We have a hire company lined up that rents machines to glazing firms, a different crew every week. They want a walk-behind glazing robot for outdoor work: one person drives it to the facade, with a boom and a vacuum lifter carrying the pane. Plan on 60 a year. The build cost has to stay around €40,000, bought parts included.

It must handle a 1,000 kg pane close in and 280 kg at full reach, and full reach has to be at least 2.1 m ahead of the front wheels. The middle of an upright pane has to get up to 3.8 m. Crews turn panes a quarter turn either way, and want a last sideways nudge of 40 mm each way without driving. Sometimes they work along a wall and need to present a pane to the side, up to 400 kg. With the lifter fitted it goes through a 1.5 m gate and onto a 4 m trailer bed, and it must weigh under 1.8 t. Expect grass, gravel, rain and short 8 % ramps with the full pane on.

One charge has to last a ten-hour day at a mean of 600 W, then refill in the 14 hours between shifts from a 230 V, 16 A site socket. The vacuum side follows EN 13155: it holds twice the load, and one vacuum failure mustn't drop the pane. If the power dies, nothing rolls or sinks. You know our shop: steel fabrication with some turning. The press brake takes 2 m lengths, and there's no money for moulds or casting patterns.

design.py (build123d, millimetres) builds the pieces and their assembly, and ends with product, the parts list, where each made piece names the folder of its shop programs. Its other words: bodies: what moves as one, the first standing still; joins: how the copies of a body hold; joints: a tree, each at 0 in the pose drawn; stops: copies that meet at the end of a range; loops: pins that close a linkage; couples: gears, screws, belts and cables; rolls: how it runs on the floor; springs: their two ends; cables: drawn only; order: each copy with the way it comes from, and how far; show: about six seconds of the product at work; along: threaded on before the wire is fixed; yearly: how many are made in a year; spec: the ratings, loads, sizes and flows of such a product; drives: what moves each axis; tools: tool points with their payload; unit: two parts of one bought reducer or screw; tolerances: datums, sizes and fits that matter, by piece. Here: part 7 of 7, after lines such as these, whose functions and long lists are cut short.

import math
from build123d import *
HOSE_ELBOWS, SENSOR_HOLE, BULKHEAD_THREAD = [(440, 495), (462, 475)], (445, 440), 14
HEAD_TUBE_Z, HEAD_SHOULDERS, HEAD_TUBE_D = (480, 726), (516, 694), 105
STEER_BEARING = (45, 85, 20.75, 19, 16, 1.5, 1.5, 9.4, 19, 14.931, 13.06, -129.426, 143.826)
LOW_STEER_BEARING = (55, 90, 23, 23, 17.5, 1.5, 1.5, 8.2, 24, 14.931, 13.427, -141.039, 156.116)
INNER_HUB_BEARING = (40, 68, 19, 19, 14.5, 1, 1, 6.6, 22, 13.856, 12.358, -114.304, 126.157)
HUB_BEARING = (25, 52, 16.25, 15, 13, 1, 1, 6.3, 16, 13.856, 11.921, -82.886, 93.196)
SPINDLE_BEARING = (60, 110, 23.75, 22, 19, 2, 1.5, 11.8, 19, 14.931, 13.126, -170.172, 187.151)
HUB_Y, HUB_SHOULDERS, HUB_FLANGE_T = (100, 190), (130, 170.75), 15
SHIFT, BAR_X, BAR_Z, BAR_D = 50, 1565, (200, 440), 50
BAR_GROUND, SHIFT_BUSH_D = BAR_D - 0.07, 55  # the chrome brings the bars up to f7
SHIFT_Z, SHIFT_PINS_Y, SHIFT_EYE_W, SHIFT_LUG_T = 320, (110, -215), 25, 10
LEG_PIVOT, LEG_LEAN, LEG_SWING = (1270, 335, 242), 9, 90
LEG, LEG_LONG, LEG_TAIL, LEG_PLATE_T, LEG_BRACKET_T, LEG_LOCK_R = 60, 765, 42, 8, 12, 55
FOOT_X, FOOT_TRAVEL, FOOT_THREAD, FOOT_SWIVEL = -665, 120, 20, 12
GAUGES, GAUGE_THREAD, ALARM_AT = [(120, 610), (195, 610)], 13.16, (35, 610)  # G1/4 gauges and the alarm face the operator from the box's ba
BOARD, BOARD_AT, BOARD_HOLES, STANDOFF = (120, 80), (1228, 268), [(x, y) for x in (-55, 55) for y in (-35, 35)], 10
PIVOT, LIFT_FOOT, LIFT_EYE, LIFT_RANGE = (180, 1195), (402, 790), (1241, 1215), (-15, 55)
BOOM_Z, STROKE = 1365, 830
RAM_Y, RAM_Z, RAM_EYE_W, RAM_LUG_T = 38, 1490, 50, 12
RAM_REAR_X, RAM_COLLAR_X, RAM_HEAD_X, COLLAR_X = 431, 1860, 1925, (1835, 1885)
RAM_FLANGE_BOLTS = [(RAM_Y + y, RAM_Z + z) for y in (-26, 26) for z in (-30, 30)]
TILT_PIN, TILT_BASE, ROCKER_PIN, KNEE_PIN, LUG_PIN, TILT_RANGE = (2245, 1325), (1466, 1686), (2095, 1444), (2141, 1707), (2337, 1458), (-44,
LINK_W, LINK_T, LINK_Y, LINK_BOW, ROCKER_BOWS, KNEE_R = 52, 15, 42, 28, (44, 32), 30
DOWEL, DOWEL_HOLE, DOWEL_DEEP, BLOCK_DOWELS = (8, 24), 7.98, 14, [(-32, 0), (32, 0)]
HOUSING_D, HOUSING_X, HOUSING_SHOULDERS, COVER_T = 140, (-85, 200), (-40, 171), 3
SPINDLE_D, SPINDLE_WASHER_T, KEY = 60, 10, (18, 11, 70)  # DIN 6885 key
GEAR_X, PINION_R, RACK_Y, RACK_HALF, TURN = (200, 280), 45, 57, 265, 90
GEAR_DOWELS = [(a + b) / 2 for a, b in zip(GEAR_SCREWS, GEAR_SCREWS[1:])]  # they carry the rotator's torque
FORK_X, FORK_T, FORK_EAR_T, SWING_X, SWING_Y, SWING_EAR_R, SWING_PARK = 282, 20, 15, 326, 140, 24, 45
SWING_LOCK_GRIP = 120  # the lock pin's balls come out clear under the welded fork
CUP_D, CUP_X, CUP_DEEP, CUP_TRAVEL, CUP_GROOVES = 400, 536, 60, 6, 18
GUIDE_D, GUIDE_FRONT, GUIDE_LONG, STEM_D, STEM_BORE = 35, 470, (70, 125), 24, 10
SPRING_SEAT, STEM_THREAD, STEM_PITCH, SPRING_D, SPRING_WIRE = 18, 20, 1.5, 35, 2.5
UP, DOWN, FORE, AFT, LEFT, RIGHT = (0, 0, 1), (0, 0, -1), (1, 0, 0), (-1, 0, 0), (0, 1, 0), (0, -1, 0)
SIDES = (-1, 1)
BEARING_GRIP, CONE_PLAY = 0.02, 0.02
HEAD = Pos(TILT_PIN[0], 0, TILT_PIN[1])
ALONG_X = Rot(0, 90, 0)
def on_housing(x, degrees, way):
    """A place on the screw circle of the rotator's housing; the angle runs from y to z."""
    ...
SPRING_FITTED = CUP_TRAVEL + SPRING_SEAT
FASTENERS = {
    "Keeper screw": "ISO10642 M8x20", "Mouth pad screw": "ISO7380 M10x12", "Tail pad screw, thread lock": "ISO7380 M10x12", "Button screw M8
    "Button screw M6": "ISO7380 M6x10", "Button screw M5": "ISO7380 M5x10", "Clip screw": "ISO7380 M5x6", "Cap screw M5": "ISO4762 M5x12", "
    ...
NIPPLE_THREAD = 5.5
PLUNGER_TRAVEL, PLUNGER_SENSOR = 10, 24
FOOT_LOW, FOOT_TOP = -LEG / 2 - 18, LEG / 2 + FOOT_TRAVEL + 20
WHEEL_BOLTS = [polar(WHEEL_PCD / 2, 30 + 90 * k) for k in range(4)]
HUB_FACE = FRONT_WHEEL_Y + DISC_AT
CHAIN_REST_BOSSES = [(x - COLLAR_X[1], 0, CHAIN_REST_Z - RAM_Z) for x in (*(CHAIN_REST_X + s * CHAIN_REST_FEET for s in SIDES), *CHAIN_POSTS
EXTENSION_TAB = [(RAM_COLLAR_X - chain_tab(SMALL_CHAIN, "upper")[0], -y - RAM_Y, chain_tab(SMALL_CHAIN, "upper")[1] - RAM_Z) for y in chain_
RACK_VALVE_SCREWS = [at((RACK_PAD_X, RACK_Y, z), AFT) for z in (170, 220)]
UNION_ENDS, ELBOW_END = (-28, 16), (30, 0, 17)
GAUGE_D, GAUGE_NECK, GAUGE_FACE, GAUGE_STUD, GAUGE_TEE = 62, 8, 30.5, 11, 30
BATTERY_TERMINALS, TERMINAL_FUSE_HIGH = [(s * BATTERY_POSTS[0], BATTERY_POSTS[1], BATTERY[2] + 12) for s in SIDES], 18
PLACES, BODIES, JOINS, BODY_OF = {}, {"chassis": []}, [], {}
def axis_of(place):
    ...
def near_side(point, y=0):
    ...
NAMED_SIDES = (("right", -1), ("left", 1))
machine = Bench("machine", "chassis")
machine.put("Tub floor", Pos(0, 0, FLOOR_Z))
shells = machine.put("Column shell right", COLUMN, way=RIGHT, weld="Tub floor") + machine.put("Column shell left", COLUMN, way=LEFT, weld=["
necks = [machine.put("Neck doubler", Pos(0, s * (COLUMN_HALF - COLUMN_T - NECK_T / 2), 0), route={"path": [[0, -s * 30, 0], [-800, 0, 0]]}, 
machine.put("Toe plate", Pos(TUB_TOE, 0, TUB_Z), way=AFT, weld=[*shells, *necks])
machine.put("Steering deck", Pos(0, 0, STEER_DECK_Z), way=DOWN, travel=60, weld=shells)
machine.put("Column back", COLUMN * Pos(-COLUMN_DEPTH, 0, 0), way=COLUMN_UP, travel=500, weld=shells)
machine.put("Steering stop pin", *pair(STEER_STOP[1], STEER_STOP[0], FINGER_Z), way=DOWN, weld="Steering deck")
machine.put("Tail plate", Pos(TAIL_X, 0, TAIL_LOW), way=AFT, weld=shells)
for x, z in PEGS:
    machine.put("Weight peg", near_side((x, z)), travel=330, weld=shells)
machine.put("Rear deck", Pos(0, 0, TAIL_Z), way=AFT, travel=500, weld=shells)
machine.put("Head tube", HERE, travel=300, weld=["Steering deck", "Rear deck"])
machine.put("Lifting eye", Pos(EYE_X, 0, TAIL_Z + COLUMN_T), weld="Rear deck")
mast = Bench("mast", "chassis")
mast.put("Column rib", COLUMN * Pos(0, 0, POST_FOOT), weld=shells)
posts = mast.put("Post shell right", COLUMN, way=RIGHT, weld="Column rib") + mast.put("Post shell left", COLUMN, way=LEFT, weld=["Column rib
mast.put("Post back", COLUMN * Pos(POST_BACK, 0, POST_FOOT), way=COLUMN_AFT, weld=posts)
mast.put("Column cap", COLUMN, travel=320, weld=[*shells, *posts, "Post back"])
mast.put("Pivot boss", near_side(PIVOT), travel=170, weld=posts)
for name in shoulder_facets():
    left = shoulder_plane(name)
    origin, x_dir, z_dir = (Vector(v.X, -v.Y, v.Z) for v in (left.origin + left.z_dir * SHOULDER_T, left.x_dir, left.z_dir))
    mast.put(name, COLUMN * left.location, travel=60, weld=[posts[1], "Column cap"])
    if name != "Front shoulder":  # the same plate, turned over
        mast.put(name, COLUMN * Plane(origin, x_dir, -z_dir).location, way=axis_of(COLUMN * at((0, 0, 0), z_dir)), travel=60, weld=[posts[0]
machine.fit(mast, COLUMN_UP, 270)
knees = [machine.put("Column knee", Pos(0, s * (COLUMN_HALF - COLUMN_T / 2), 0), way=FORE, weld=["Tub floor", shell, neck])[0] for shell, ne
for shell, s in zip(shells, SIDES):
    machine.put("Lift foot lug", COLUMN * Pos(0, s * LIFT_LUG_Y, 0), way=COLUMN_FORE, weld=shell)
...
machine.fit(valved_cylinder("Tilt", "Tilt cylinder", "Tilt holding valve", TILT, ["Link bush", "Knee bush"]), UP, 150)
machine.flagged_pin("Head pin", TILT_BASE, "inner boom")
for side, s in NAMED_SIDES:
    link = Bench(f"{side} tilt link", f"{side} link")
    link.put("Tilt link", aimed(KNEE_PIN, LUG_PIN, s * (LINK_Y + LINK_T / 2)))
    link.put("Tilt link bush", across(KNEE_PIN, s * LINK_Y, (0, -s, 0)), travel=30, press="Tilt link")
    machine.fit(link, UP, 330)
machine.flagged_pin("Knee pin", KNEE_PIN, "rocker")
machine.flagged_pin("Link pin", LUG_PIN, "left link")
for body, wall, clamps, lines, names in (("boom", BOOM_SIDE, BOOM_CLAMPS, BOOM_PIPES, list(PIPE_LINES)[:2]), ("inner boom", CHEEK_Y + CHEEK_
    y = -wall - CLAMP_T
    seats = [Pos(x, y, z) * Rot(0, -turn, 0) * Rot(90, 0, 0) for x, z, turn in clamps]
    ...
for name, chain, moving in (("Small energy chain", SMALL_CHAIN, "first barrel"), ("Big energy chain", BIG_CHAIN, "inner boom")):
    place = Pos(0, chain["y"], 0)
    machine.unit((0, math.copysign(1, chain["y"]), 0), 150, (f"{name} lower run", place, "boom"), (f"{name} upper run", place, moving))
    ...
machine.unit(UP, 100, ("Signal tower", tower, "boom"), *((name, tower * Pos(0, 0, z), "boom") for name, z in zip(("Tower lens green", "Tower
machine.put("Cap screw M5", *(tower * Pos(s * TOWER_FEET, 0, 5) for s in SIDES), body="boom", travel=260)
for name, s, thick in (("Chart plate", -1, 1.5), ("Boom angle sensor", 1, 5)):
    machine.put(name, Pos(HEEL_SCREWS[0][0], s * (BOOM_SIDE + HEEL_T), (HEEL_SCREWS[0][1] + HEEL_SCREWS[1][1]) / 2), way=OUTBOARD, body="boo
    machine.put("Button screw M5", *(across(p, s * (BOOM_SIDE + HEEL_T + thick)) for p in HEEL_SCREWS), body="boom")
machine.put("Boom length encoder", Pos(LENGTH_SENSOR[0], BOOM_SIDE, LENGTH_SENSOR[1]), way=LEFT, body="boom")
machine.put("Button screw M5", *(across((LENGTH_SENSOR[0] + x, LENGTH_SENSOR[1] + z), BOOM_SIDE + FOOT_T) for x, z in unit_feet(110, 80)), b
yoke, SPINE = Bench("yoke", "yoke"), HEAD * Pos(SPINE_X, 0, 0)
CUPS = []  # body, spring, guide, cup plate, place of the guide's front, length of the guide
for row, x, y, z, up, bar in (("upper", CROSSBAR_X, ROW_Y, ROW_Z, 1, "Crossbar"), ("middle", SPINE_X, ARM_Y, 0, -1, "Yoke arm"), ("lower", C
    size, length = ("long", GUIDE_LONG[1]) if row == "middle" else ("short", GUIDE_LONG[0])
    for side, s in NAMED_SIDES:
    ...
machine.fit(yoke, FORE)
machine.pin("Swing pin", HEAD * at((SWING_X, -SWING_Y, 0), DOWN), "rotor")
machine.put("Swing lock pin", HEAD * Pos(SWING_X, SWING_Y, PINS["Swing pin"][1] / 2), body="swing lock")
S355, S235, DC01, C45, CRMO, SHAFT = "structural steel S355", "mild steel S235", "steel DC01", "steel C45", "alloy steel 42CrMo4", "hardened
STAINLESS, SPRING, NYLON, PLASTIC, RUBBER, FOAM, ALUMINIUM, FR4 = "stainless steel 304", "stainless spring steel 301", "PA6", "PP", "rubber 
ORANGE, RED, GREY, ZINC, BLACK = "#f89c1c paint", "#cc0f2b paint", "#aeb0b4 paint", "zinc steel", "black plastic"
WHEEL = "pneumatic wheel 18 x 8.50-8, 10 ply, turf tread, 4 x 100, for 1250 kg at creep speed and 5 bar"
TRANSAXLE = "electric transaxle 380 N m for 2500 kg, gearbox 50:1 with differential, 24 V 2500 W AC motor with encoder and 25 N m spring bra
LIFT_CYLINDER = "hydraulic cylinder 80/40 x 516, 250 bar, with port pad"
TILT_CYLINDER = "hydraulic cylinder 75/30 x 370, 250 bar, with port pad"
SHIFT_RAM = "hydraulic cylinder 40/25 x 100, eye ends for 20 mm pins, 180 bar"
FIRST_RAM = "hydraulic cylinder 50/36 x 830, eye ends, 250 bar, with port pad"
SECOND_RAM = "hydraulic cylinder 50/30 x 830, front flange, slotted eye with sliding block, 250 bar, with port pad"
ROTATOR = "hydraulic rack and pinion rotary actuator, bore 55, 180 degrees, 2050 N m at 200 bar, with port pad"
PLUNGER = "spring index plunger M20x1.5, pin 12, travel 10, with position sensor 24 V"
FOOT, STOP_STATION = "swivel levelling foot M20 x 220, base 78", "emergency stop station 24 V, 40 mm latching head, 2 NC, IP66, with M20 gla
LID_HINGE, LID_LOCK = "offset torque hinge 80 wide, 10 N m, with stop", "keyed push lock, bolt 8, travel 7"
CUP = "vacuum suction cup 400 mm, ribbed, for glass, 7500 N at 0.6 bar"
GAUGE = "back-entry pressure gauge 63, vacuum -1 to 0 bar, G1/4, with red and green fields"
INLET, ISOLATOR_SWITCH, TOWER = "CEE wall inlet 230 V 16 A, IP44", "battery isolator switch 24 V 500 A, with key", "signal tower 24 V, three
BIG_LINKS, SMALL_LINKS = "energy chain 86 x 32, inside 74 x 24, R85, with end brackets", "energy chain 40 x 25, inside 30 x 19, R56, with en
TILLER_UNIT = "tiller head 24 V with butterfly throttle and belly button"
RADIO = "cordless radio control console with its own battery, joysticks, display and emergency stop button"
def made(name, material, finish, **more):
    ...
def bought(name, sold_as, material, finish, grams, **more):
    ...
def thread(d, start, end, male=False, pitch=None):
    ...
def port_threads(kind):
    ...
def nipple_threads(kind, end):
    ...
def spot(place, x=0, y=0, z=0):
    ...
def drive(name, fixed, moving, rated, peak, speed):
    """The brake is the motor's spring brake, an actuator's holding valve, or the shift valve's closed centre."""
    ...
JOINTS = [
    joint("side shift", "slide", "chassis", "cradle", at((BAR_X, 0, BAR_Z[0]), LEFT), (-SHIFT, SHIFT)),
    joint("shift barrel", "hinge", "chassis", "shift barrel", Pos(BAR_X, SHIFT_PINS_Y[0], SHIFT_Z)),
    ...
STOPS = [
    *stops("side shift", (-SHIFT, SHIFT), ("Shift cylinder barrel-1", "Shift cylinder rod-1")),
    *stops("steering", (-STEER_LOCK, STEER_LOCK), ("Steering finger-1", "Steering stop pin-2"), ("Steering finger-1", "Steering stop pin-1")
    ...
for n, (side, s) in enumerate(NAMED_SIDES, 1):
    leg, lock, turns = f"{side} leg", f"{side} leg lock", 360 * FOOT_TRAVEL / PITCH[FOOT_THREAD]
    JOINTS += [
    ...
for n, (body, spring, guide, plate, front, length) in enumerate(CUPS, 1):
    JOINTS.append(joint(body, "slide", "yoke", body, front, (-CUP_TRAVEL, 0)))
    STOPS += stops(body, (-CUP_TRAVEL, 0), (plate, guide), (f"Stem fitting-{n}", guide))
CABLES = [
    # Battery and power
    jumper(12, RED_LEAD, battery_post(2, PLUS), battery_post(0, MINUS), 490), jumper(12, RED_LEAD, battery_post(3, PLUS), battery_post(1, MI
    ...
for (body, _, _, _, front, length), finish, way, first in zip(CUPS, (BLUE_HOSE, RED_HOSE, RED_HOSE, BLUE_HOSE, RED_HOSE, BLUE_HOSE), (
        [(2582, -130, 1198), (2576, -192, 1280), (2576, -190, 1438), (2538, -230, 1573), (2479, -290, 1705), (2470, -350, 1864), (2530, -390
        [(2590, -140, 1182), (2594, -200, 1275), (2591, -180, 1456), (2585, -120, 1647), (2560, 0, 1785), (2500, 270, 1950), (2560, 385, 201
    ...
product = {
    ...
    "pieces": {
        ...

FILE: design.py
        **made("Stem guide short", S355, ZINC),
        **made("Stem guide long", S355, ZINC),
        **made("Cup stem short", C45, ZINC),
        **made("Cup stem long", C45, ZINC),
        **made("Cup spring", SPRING, "stainless steel"),
        **made("Pivot pin", CRMO, ZINC),
        **made("Lift pin", CRMO, ZINC),
        **made("Boom lug pin", CRMO, ZINC),
        **made("Knee pin", CRMO, ZINC),
        **made("Head pin", CRMO, ZINC),
        **made("Link pin", CRMO, ZINC),
        **made("Extension pin", CRMO, ZINC),
        **made("Leg pin", CRMO, ZINC),
        **made("Shift pin", CRMO, ZINC),
        **made("Swing pin", CRMO, ZINC),
        **made("Pin flag", S355, ZINC),
        **made("Keeper small", S235, ZINC),
        **made("Keeper large", S235, ZINC),
        **made("Hub washer", S235, ZINC),
        **made("Weight washer", S235, ZINC),
        **made("End washer", S235, ZINC),
        **made("Spindle washer", S355, ZINC),
        **bought("Rim", WHEEL, "steel", "#c3c6ca paint", 3800),
        **bought("Tyre", WHEEL, "rubber NR", "#2b2c30 rubber", 7200),
        **bought("Transaxle case", TRANSAXLE, "cast aluminium and steel", "dark grey paint", 27000),
        **bought("Drive motor", TRANSAXLE, "steel and copper", "aluminium", 17000),
        **bought("Drive brake and encoder", TRANSAXLE, "steel", "black paint", 4300),
        **bought("Half shaft", TRANSAXLE, "steel", ZINC, 4900, threads=[*(thread(12, (*p, HUB_FACE), (*p, HUB_FACE - HUB_FLANGE_T)) for p in WHEEL_BOLTS)]),
        **bought("Steering bearing cup", "taper roller bearing 30209, 45 x 85 x 20.75", "bearing steel 100Cr6", "ground steel", 158),
        **bought("Steering bearing cone", "taper roller bearing 30209, 45 x 85 x 20.75", "bearing steel 100Cr6", "ground steel", 322),
        **bought("Low steering bearing cup", "taper roller bearing 32011, 55 x 90 x 23", "bearing steel 100Cr6", "ground steel", 165),
        **bought("Low steering bearing cone", "taper roller bearing 32011, 55 x 90 x 23", "bearing steel 100Cr6", "ground steel", 390),
        **bought("Inner hub bearing cup", "taper roller bearing 32008, 40 x 68 x 19", "bearing steel 100Cr6", "ground steel", 85),
        **bought("Inner hub bearing cone", "taper roller bearing 32008, 40 x 68 x 19", "bearing steel 100Cr6", "ground steel", 190),
        **bought("Hub bearing cup", "taper roller bearing 30205, 25 x 52 x 16.25", "bearing steel 100Cr6", "ground steel", 50),
        **bought("Hub bearing cone", "taper roller bearing 30205, 25 x 52 x 16.25", "bearing steel 100Cr6", "ground steel", 100),
        **bought("Spindle bearing cup", "taper roller bearing 30212, 60 x 110 x 23.75", "bearing steel 100Cr6", "ground steel", 290),
        **bought("Spindle bearing cone", "taper roller bearing 30212, 60 x 110 x 23.75", "bearing steel 100Cr6", "ground steel", 590),
        **bought("Steering seal", "radial shaft seal 60 x 85 x 8", "rubber NBR", "black rubber", 35),
        **bought("Low steering seal", "radial shaft seal 70 x 90 x 10", "rubber NBR", "black rubber", 38),
        **bought("Hub seal", "radial shaft seal 50 x 68 x 8", "rubber NBR", "black rubber", 22),
        **bought("Pivot bush", "flanged composite bush 40 x 44 x 26, PTFE lined", "steel backed bronze", "bronze", 62),
        **bought("Trunnion bush", "flanged composite bush 40 x 44 x 16, PTFE lined", "steel backed bronze", "bronze", 42),
        **bought("Link bush", "flanged composite bush 25 x 28 x 16.5, PTFE lined", "steel backed bronze", "bronze", 20),
        **bought("Tilt link bush", "flanged composite bush 35 x 39 x 16, PTFE lined", "steel backed bronze", "bronze", 36),
        **bought("Lift bush", "wrapped composite bush 30 x 34 x 25, acetal lined, with grease pockets", "steel backed bronze", "bronze", 36),
        **bought("Knee bush", "wrapped composite bush 35 x 39 x 30, acetal lined, with grease pockets", "steel backed bronze", "bronze", 50),
        **bought("Shift bush", "wrapped composite bush 50 x 55 x 25, PTFE lined", "steel backed bronze", "bronze", 78),
        **bought("Steering shims", "pack of shim rings DIN 988, 30 x 42, 0.05 to 1 thick", "steel", "steel", 11),
        **bought("Hub shims", "pack of shim rings DIN 988, 16 x 22, 0.05 to 0.5 thick", "steel", "steel", 1.4),
        **bought("Spindle shims", "pack of shim rings DIN 988, 45 x 55, 0.05 to 0.5 thick", "steel", "steel", 6),
        **bought("Trunnion shims", "pack of shim rings DIN 988, 26 x 37, 0.1 to 1 thick", "steel", "steel", 8.5),
        **bought("Dowel", "hardened dowel pin 8 m6 x 24, steel, ISO 8734", "hardened steel", "ground steel", 9.4),
        **bought("Grease nipple", "grease nipple M6, DIN 71412 A, straight", "steel", ZINC, 3.1, threads=[thread(6, (0, 0, 0), (0, 0, -NIPPLE_THREAD), True)]),
        **bought("Hose ferrule", "flanged hose sleeve ferrule 29", "steel", ZINC, 180),
        **bought("Front grommet", "push-in rubber cable bush, 70 in 80", "rubber EPDM", "black rubber", 30),
        **bought("Column grommet", "push-in rubber cable bush, 13 in 18", "rubber EPDM", "black rubber", 3),
        **bought("Hub cap", "grease cap 52", "steel", "black paint", 35),
        **bought("Cable grommet", "push-in rubber cable bush, 5 in 10", "rubber EPDM", "black rubber", 1),
        **bought("Spindle key", "parallel key DIN 6885 A 18 x 11 x 70", "steel C45", "steel", 103),
        **bought("Tiller key", "parallel key DIN 6885 A 14 x 9 x 56", "steel C45", "steel", 52),
        **bought("Holder knob", "star knob 50, M10x35 stud with dog point, DIN 6336", "PA6 and steel", BLACK, 63, threads=[thread(10, (0, 0, 0), (0, 0, -30), True)]),
        **bought("Hatch knob", "star knob 36, M6x20 stud", "PA6 and steel", BLACK, 18, threads=[thread(6, (0, 0, 0), (0, 0, -20), True)]),
        **bought("Deck knob", "star knob 25, M5x10 stud, DIN 6336", "PA6 and steel", BLACK, 8, threads=[thread(5, (0, 0, 0), (0, 0, -10), True)]),
        **bought("Foot knob", "star knob 60, M20 threaded bush, bonded on with thread lock", "PA6 and steel", BLACK, 90, threads=[thread(FOOT_THREAD, (0, 0, 0), (0, 0, 20))]),
        **bought("Screw foot", FOOT, "steel", ZINC, 580, threads=[thread(FOOT_THREAD, (0, 0, FOOT_LOW), (0, 0, FOOT_TOP), True)]),
        **bought("Foot base", FOOT, "steel", ZINC, 300),
        **bought("Leg lock body", PLUNGER, "steel", ZINC, 60, threads=[thread(20, (0, 0, 0), (0, 0, -LEG_BRACKET_T), True, 1.5)]),
        **bought("Leg lock plunger", PLUNGER, "hardened steel", ZINC, 66),
        **bought("Swing lock pin", f"ball lock pin 20 x {SWING_LOCK_GRIP}, T handle", "stainless steel", "stainless steel", 400),
        **bought("Tube plug", "ribbed plug for square tube 50 x 4", "LDPE", "grey plastic", 16),
        **bought("Spine plug", "ribbed plug for square tube 70 x 6", "LDPE", "grey plastic", 27),
        **bought("Lid hinge base", LID_HINGE, "stainless steel", "stainless steel", 160),
        **bought("Lid hinge leaf", LID_HINGE, "stainless steel", "stainless steel", 100),
        **bought("Lid lock body", LID_LOCK, "zinc alloy", "chrome", 40),
        **bought("Lid lock bolt", LID_LOCK, "brass", "nickel", 22),
        **bought("Board standoff", "hexagon standoff M3 x 10, male and female", "brass", "brass", 2, threads=[thread(3, (0, 0, 0), (0, 0, -4.5), True), thread(3, (0, 0, STANDOFF), (0, 0, STANDOFF - 6))]),
        **bought("Lift cylinder barrel", LIFT_CYLINDER, "steel", GREY, 14500, threads=port_threads("Lift") + nipple_threads("Lift", 0)),
        **bought("Lift cylinder rod", LIFT_CYLINDER, "steel, hard chromed", "chrome", 10100, threads=nipple_threads("Lift", 1)),
        **bought("Lift holding valve", "counterbalance valve 250 bar, with two pressure sensors and rod-end pipe", "steel", ZINC, 1700),
        **bought("Tilt cylinder barrel", TILT_CYLINDER, "steel", GREY, 7400, threads=port_threads("Tilt")),
        **bought("Tilt cylinder rod", TILT_CYLINDER, "steel, hard chromed", "chrome", 4150, threads=nipple_threads("Tilt", 1)),
        **bought("Tilt holding valve", "double counterbalance valve 250 bar, pilot ratio 4.5, with two CAN pressure sensors and rod-end pipe", "steel", ZINC, 1650),
        **bought("Shift cylinder barrel", SHIFT_RAM, "steel", GREY, 2034),
        **bought("Shift cylinder rod", SHIFT_RAM, "steel, hard chromed", "chrome", 1279),
        **bought("First extension barrel", FIRST_RAM, "steel", GREY, 11000, threads=port_threads("First")),
        **bought("First extension rod", FIRST_RAM, "steel, hard chromed", "chrome", 11600),
        **bought("Extension valve", "holding and sequence valve 250 bar, with its pipes", "steel", ZINC, 4600, threads=[thread(6, p, (*p[:2], p[2] + 10)) for p in EXTENSION_TAB]),
        **bought("Second extension barrel", SECOND_RAM, "steel", GREY, 11000, threads=[*port_threads("Second"), *(thread(8, (0, y - RAM_Y, z - RAM_Z), (-15, y - RAM_Y, z - RAM_Z)) for y, z in RAM_FLANGE_BOLTS), *(thread(6, p, (*p[:2], p[2] - 10)) for p in CHAIN_REST_BOSSES)]),
        **bought("Second extension rod", SECOND_RAM, "steel, hard chromed", "chrome", 8000),
        **bought("Second extension eye block", SECOND_RAM, "bronze", "bronze", 260),
        **bought("Second holding valve", "double counterbalance valve 250 bar, with rod-end pipe of 1.1 m", "steel", ZINC, 1750),
        **bought("Rotator body", ROTATOR, "steel", "#c9cbce paint", 9900, threads=[thread(6, spot(p), spot(p, z=-12)) for p in RACK_VALVE_SCREWS]),
        **bought("Rotator pinion", ROTATOR, "case-hardened steel", "ground steel", 1700),
        **bought("Rotator rack", ROTATOR, "case-hardened steel", "ground steel", 4600),
        **bought("Rotator holding valve", "double counterbalance valve 250 bar, with pipes to both ports", "steel", ZINC, 950),
        **bought("Hose block", "twin hose junction block G1/4, 250 bar", "steel", ZINC, 1100),
        **bought("Power pack", "hydraulic power pack, 24 V 3 kW motor, gear pump 8 l/min at 200 bar and 250 bar peak, 10 l tank with oil, return filter in its tall filler neck", "steel", "dark grey paint", 34000),
        **bought("Pipe clamp half", "half of a twin pipe clamp DIN 3015-3, 2 x 10", "aluminium", "aluminium", 25),
        **bought("Pipe union", "cutting ring union 10L, ISO 8434-1", "steel", ZINC, 45),
        **bought("Pipe elbow", "cutting ring elbow 10L with hose tail, ISO 8434-1", "steel", ZINC, 85),
        **bought("Vacuum coupler", "quick coupler with cutting ring 10L", "steel", ZINC, 90),
        **bought("Bulkhead union", "bulkhead union 8L, ISO 8434-1", "steel", ZINC, 52, threads=[thread(BULKHEAD_THREAD, (0, 0, 0), (0, 0, UNION_ENDS[0]), True, 1.5)]),
        **bought("Bulkhead elbow", "bulkhead elbow 8L, ISO 8434-1", "steel", ZINC, 90, threads=[thread(BULKHEAD_THREAD, (0, 0, 0), (0, 0, UNION_ENDS[0]), True, 1.5)]),
        **bought("Bulkhead nut", "bulkhead lock nut M14x1.5, ISO 8434-1", "steel", ZINC, 8, threads=[thread(BULKHEAD_THREAD, (0, 0, 0), (0, 0, 6), pitch=1.5)]),
        **bought("Big energy chain lower run", BIG_LINKS, "PA6", "#232428 plastic", 210),
        **bought("Big energy chain upper run", BIG_LINKS, "PA6", "#232428 plastic", 3100),
        **bought("Small energy chain lower run", SMALL_LINKS, "PA6", "#232428 plastic", 330),
        **bought("Small energy chain upper run", SMALL_LINKS, "PA6", "#232428 plastic", 130),
        **bought("Cup plate", CUP, "aluminium", "aluminium", 1700, threads=[thread(STEM_D, (0, 0, SPRING_SEAT), (0, 0, SPRING_SEAT + STEM_THREAD), pitch=STEM_PITCH)]),
        **bought("Suction cup", CUP, "rubber EPDM", "#7f93a0 rubber", 1900),
        **bought("Stem fitting", "hose fitting M12 with stop collar, for 12 mm hose", "steel", ZINC, 70, threads=[thread(12, (0, 0, 0), (0, 0, -14), True)]),
        **bought("Vacuum manifold", "twin vacuum manifold, 2 x 4 ports", "aluminium", "aluminium", 160),
        **bought("Vacuum gauge", GAUGE, "steel and brass", "black paint", 130, threads=[thread(GAUGE_THREAD, (0, 0, 0), (0, 0, -GAUGE_STUD), True, 1.337)]),
        **bought("Gauge dial", GAUGE, "aluminium", "white paint", 3),
        **bought("Gauge tee", "push-in run tee, G1/4 female, for two 6 mm hoses", "brass", "nickel", 35, threads=[thread(GAUGE_THREAD, (0, 0, 0), (0, 0, 11), pitch=1.337)]),
        **bought("Vacuum alarm", "low-vacuum alarm 24 V 3 W, IP65: two vacuum switches, 100 dB sounder, red flasher, own NiMH battery with charger", "PC", "red plastic", 260,
                 threads=[thread(5, (0, 0, s * 35), (-12, 0, s * 35)) for s in SIDES]),
        **bought("Battery", "deep-cycle AGM battery 12 V 170 Ah (20 h rate; 153 at 10 h), 336 x 172 x 280, as Victron Super Cycle", "lead in ABS", "dark grey plastic", 45000, threads=[thread(8, p, (*p[:2], p[2] - 12)) for p in BATTERY_TERMINALS]),
        **bought("Terminal fuse", "battery terminal fuse 200 A 58 V, M8 stud, with boot", "copper and PA6", "red plastic", 45, threads=[thread(8, (0, 0, 0), (0, 0, -10), True)]),
        **bought("Charger", "battery charger 110-230 V to 24 V 30 A, IP65, with a drive-inhibit contact that opens on mains", "aluminium", "aluminium", 2900),
        **bought("Traction inverter", "AC traction inverter 24 V, 200 A continuous and 450 A peak, CAN, with brake output", "aluminium", BLACK, 2400),
        **bought("Pump controller", "DC pump motor controller 24 V 250 A, CAN", "aluminium", BLACK, 1400),
        **bought("Main contactor", "main contactor 24 V 400 A", "steel and copper", "dark grey plastic", 870),
        **bought("Fuse block", "fuse block 400 A, 40 A, 15 A and 10 A, with negative bar", "PA6", BLACK, 300),
        **bought("Machine controller", "two-channel CAN safety controller 24 V with inclinometer and load limiter, IP67", "aluminium", "aluminium", 700),
        **bought("Valve bank", "proportional valve bank, five sections, 24 V coils, relief 250 bar, port reliefs 180 bar (side shift), 160 bar (extension, outward), 60 bar (tilt, down) and 220 bar (tilt, up)", "steel", ZINC, 13000),
        **bought("Vacuum pump", "diaphragm vacuum pump 24 V 60 W, with water trap, filter and suppression", "aluminium", BLACK, 1900),
        **bought("Vacuum valve", "vacuum valve set 24 V 8 W: filter, check valve, release valve, gauge port, pressure sensor 4-20 mA with its own plug", "aluminium", "aluminium", 500),
        **bought("Vacuum reservoir", "vacuum reservoir 1 l", "aluminium", "aluminium", 700),
        **bought("Radio receiver", "radio control receiver 24 V, CAN, with safety relay and aerial socket", "PC", "grey plastic", 450, threads=[thread(8, (0, 0, 0), (0, 12, 0))]),
        **bought("Telematics unit", "telematics unit 24 V, GPS and cellular, with aerial socket", "PC", BLACK, 300, threads=[thread(8, (0, 0, 0), (0, 12, 0))]),
        **bought("Aerial", "puck aerial for GPS, cellular and 868 MHz, M12 stud, IP67", "ASA", BLACK, 110, threads=[thread(12, (0, 0, 0), (0, 0, -12), True)]),
        **bought("Charging inlet base", INLET, "PA6", "white plastic", 120, threads=[*(thread(5, (0, 0, s * 35), (-12, 0, s * 35)) for s in SIDES)]),
        **bought("Charging inlet sleeve", INLET, "PA6", "#14609f plastic", 90),
        **bought("Isolator switch", ISOLATOR_SWITCH, "PA6", BLACK, 190),
        **bought("Isolator key", ISOLATOR_SWITCH, "PA6", "red plastic", 15),
        **bought("Signal tower", TOWER, "PC", BLACK, 260),
        **bought("Tower lens", TOWER, "PC", "#e4e4ea plastic", 35),
        **bought("Tower lens green", TOWER, "PC", "#cfe8d8 plastic", 35),
        **bought("Boom angle sensor", "inclination encoder 24 V, CAN", "aluminium", BLACK, 150),
        **bought("Tilt angle sensor", "inclination encoder 24 V, CAN", "aluminium", BLACK, 150),
        **bought("Boom length encoder", "draw-wire encoder 3 m with snap hook, 24 V, CAN", "aluminium", BLACK, 650),
        **bought("Leg switch", "inductive proximity switch M12x1, 24 V", "brass", "nickel", 30, threads=[thread(12, (0, 0, 0), (0, 0, 1 - LEG_BRACKET_T), True, 1)]),
        **bought("Swing switch", "inductive proximity switch M12x1, long body, 24 V", "brass", "nickel", 32, threads=[thread(12, (0, 0, 0), (0, 0, 1 - FORK_EAR_T), True, 1)]),
        **bought("Stop station base", STOP_STATION, "ABS", "grey plastic", 85),
        **bought("Stop station lid", STOP_STATION, "ABS", "yellow plastic", 54),
        **bought("Stop station head", STOP_STATION, "PA6", "red plastic", 20),
        **bought("Tiller head", TILLER_UNIT, "PA6", "#6c7280 plastic", 900),
        **bought("Tiller grip", TILLER_UNIT, "PA6", "#33353b plastic", 500),
        **bought("Belly button", TILLER_UNIT, "PA6", "#f39325 plastic", 120),
        **bought("Radio console", RADIO, "PA6", "#1d1e24 plastic", 1500),
        **bought("Console band", RADIO, "TPE", "#17408f plastic", 90),
        **bought("Emergency stop button", RADIO, "PA6", "red plastic", 30),
        **bought("Tray mat", "ribbed rubber mat 280 x 640 x 8", "rubber NR", "#4a3d42 rubber", 1000),

        **{name: {"bought": standard, "finish": ZINC} for name, standard in FASTENERS.items()},
    },
    "bodies": BODIES,
    "joins": JOINS,
    "joints": JOINTS,
    "stops": STOPS,
    "loops": [*({"between": [a, b], "at": spot(pin), "axis": axis_of(pin)} for a, b, pin in (
        ("lift rod", "boom", near_side(LIFT_EYE)), ("left link", "carrier", near_side(LUG_PIN)), ("right link", "left link", near_side(LUG_PIN, -LINK_Y - LINK_T / 2)),
        ("tilt rod", "rocker", near_side(KNEE_PIN)),
        ("first rod", "boom", near_side((RAM_REAR_X, RAM_Z), -RAM_Y)), ("shift rod", "cradle", Pos(BAR_X, SHIFT_PINS_Y[1], SHIFT_Z)))),
        {"between": ["second rod", "inner boom"], "type": "slot", "at": [RAM_HEAD_X, RAM_Y, RAM_Z], "axis": list(RIGHT), "along": list(UP)}],
    "couples": [{"follows": "rack", "drive": "rotation", "ratio": math.radians(PINION_R), "between": ["Rotator rack-1", "Rotator pinion-1"], "unit": True}],
    "springs": [{"copy": spring, "from": ["yoke", spot(front)], "to": [body, spot(front, z=SPRING_FITTED)]} for body, spring, _, _, front, _ in CUPS],
    "rolls": {"along": list(FORE), "wheels": [[f"{side} {end} wheel", f"Tyre-{n + k}"] for end, k in (("rear", 0), ("front", 2)) for n, (side, _) in enumerate(NAMED_SIDES, 1)]},
    # Hydraulic ratings are the loaded side's area times 200 bar, and 250 bar at the relief valve (145 and 180 on the side shift; 128 and 160 as the extensions push; 220 at the tilt's), times the lever as drawn.
    # The levers shorten toward the ends: lift is rated 32600 at 55 degrees, where it needs 18600; tilt is rated 5940 at 80 degrees, where it needs 5280.
    # Tilting down, the load helps, and the cylinder pushes with 26500 at most: 3600 N m where the cups would meet the tyres.
    # The first extension cylinder pulls 18900, and would buckle at 66000. The rotator needs 1620 with 400 kg on the swung yoke.
    # Speeds are what 8 l/min gives one axis at a time, or less.
    "drives": [
        *(drive(f"{side} front wheel", "Drive motor-1", f"Half shaft-{n}", 190, 650, 340) for n, (side, _) in enumerate(NAMED_SIDES, 1)),
        drive("side shift", "Shift cylinder barrel-1", "Shift cylinder rod-1", 11000, 13700, 15),
        drive("lift", "Lift cylinder barrel-1", "Lift cylinder rod-1", 46000, 58000, 3),
        drive("extension 1", "First extension barrel-1", "First extension rod-1", 25000, 31000, 65),
        drive("extension 2", "Second extension barrel-1", "Second extension rod-1", 25000, 31000, 65),
        drive("tilt", "Tilt cylinder barrel-1", "Tilt cylinder rod-1", 15000, 16500, 6),
        drive("rotation", "Rotator body-1", "Rotator pinion-1", 1820, 2270, 10),
    ],
    # It tips over the front axle at 1460 kg with the boom level and in, and at 370 kg with it out.
    "tools": [{"on": "Hub sleeve-1", "at": spot(HEAD, CUP_X), "payload_kg": 1000}],  # boom in; the load limiter allows 280 kg at full reach, and 400 kg with the yoke swung aside
    "cables": CABLES,
    "order": machine.steps,
    "show": [
        {"move": {f"{side} leg lock": PLUNGER_TRAVEL for side, _ in NAMED_SIDES}, "seconds": 0.2},
        {"move": {f"{side} leg": LEG_SWING for side, _ in NAMED_SIDES}, "seconds": 0.8},
        {"move": {f"{side} leg lock": 0 for side, _ in NAMED_SIDES}, "seconds": 0.2},
        {"move": {"roll": 400}, "seconds": 0.8},
        {"move": {"lift": 35, "tilt": 35}, "seconds": 1.4},
        {"move": {"extension 1": STROKE, "extension 2": STROKE}, "seconds": 1.4},
        {"move": {"rotation": TURN, "side shift": SHIFT}, "seconds": 1.2},
        {"move": {"extension 1": 0, "extension 2": 0, "rotation": 0, "side shift": 0, "steering": 30}, "seconds": 1.2},
    ],
    "tolerances": {
        **{name: {"general": "ISO 2768-mK", "features": [*({"at": [(d - less) / 2, 0, z], "size": fit, "ra": 0.8} for d, z in seats), *dowels]} for name, less, fit, seats, *dowels in (
            ("Head tube", BEARING_GRIP, "JS7", [(LOW_STEER_BEARING[1], HEAD_SHOULDERS[0] - 8), (STEER_BEARING[1], HEAD_SHOULDERS[1] + 8)]),
            ("Steering post", CONE_PLAY, "js7", [(LOW_STEER_BEARING[0], HEAD_SHOULDERS[0] - 8), (STEER_BEARING[0], HEAD_SHOULDERS[1] + 8)]),
            ("Rear hub", BEARING_GRIP, "JS7", [(INNER_HUB_BEARING[1], HUB_SHOULDERS[0] - 8), (HUB_BEARING[1], HUB_SHOULDERS[1] + 8)]),
            ("Stub axle", CONE_PLAY, "js7", [(INNER_HUB_BEARING[0], HUB_SHOULDERS[0] - 8), (HUB_BEARING[0], HUB_SHOULDERS[1] + 8)]),
            ("Rotator housing", BEARING_GRIP, "JS7", [(SPINDLE_BEARING[1], HOUSING_SHOULDERS[0] - 8), (SPINDLE_BEARING[1], HOUSING_SHOULDERS[1] + 8)],
             *({"at": spot(ALONG_X.inverse() * on_housing(HOUSING_X[1] - DOWEL_DEEP / 2, a, FORE)), "d": DOWEL_HOLE, "position": 0.04} for a in GEAR_DOWELS)),
            ("Spindle", CONE_PLAY, "js7", [(SPINDLE_D, HOUSING_SHOULDERS[1] + 8)]))},
        "Shift ear": {"features": [{"at": [0, 0, s * (BAR_Z[1] - BAR_Z[0]) / 2], "d": SHIFT_BUSH_D, "size": "H7", "position": 0.04} for s in SIDES]},
        "Cradle side": {"features": [{"at": [BAR_X, 0, z], "d": BAR_D, "size": "H7", "position": 0.04} for z in BAR_Z]},
        "together": [["Cheek", "Trunnion block"]],
    },
    "spec": {
        "grams": 1480000, "volts": 24, "watts": 600, "run_hours": 10, "use": "outdoor",  # watts: the mean over a working day
        "flows": [{"of": "air", "bar": 0.6, "in": spot(front, z=CUP_TRAVEL + 45), "out": spot(front, z=-length - 28), "bore": 6} for *_, front, length in CUPS[:1]],
    },
}
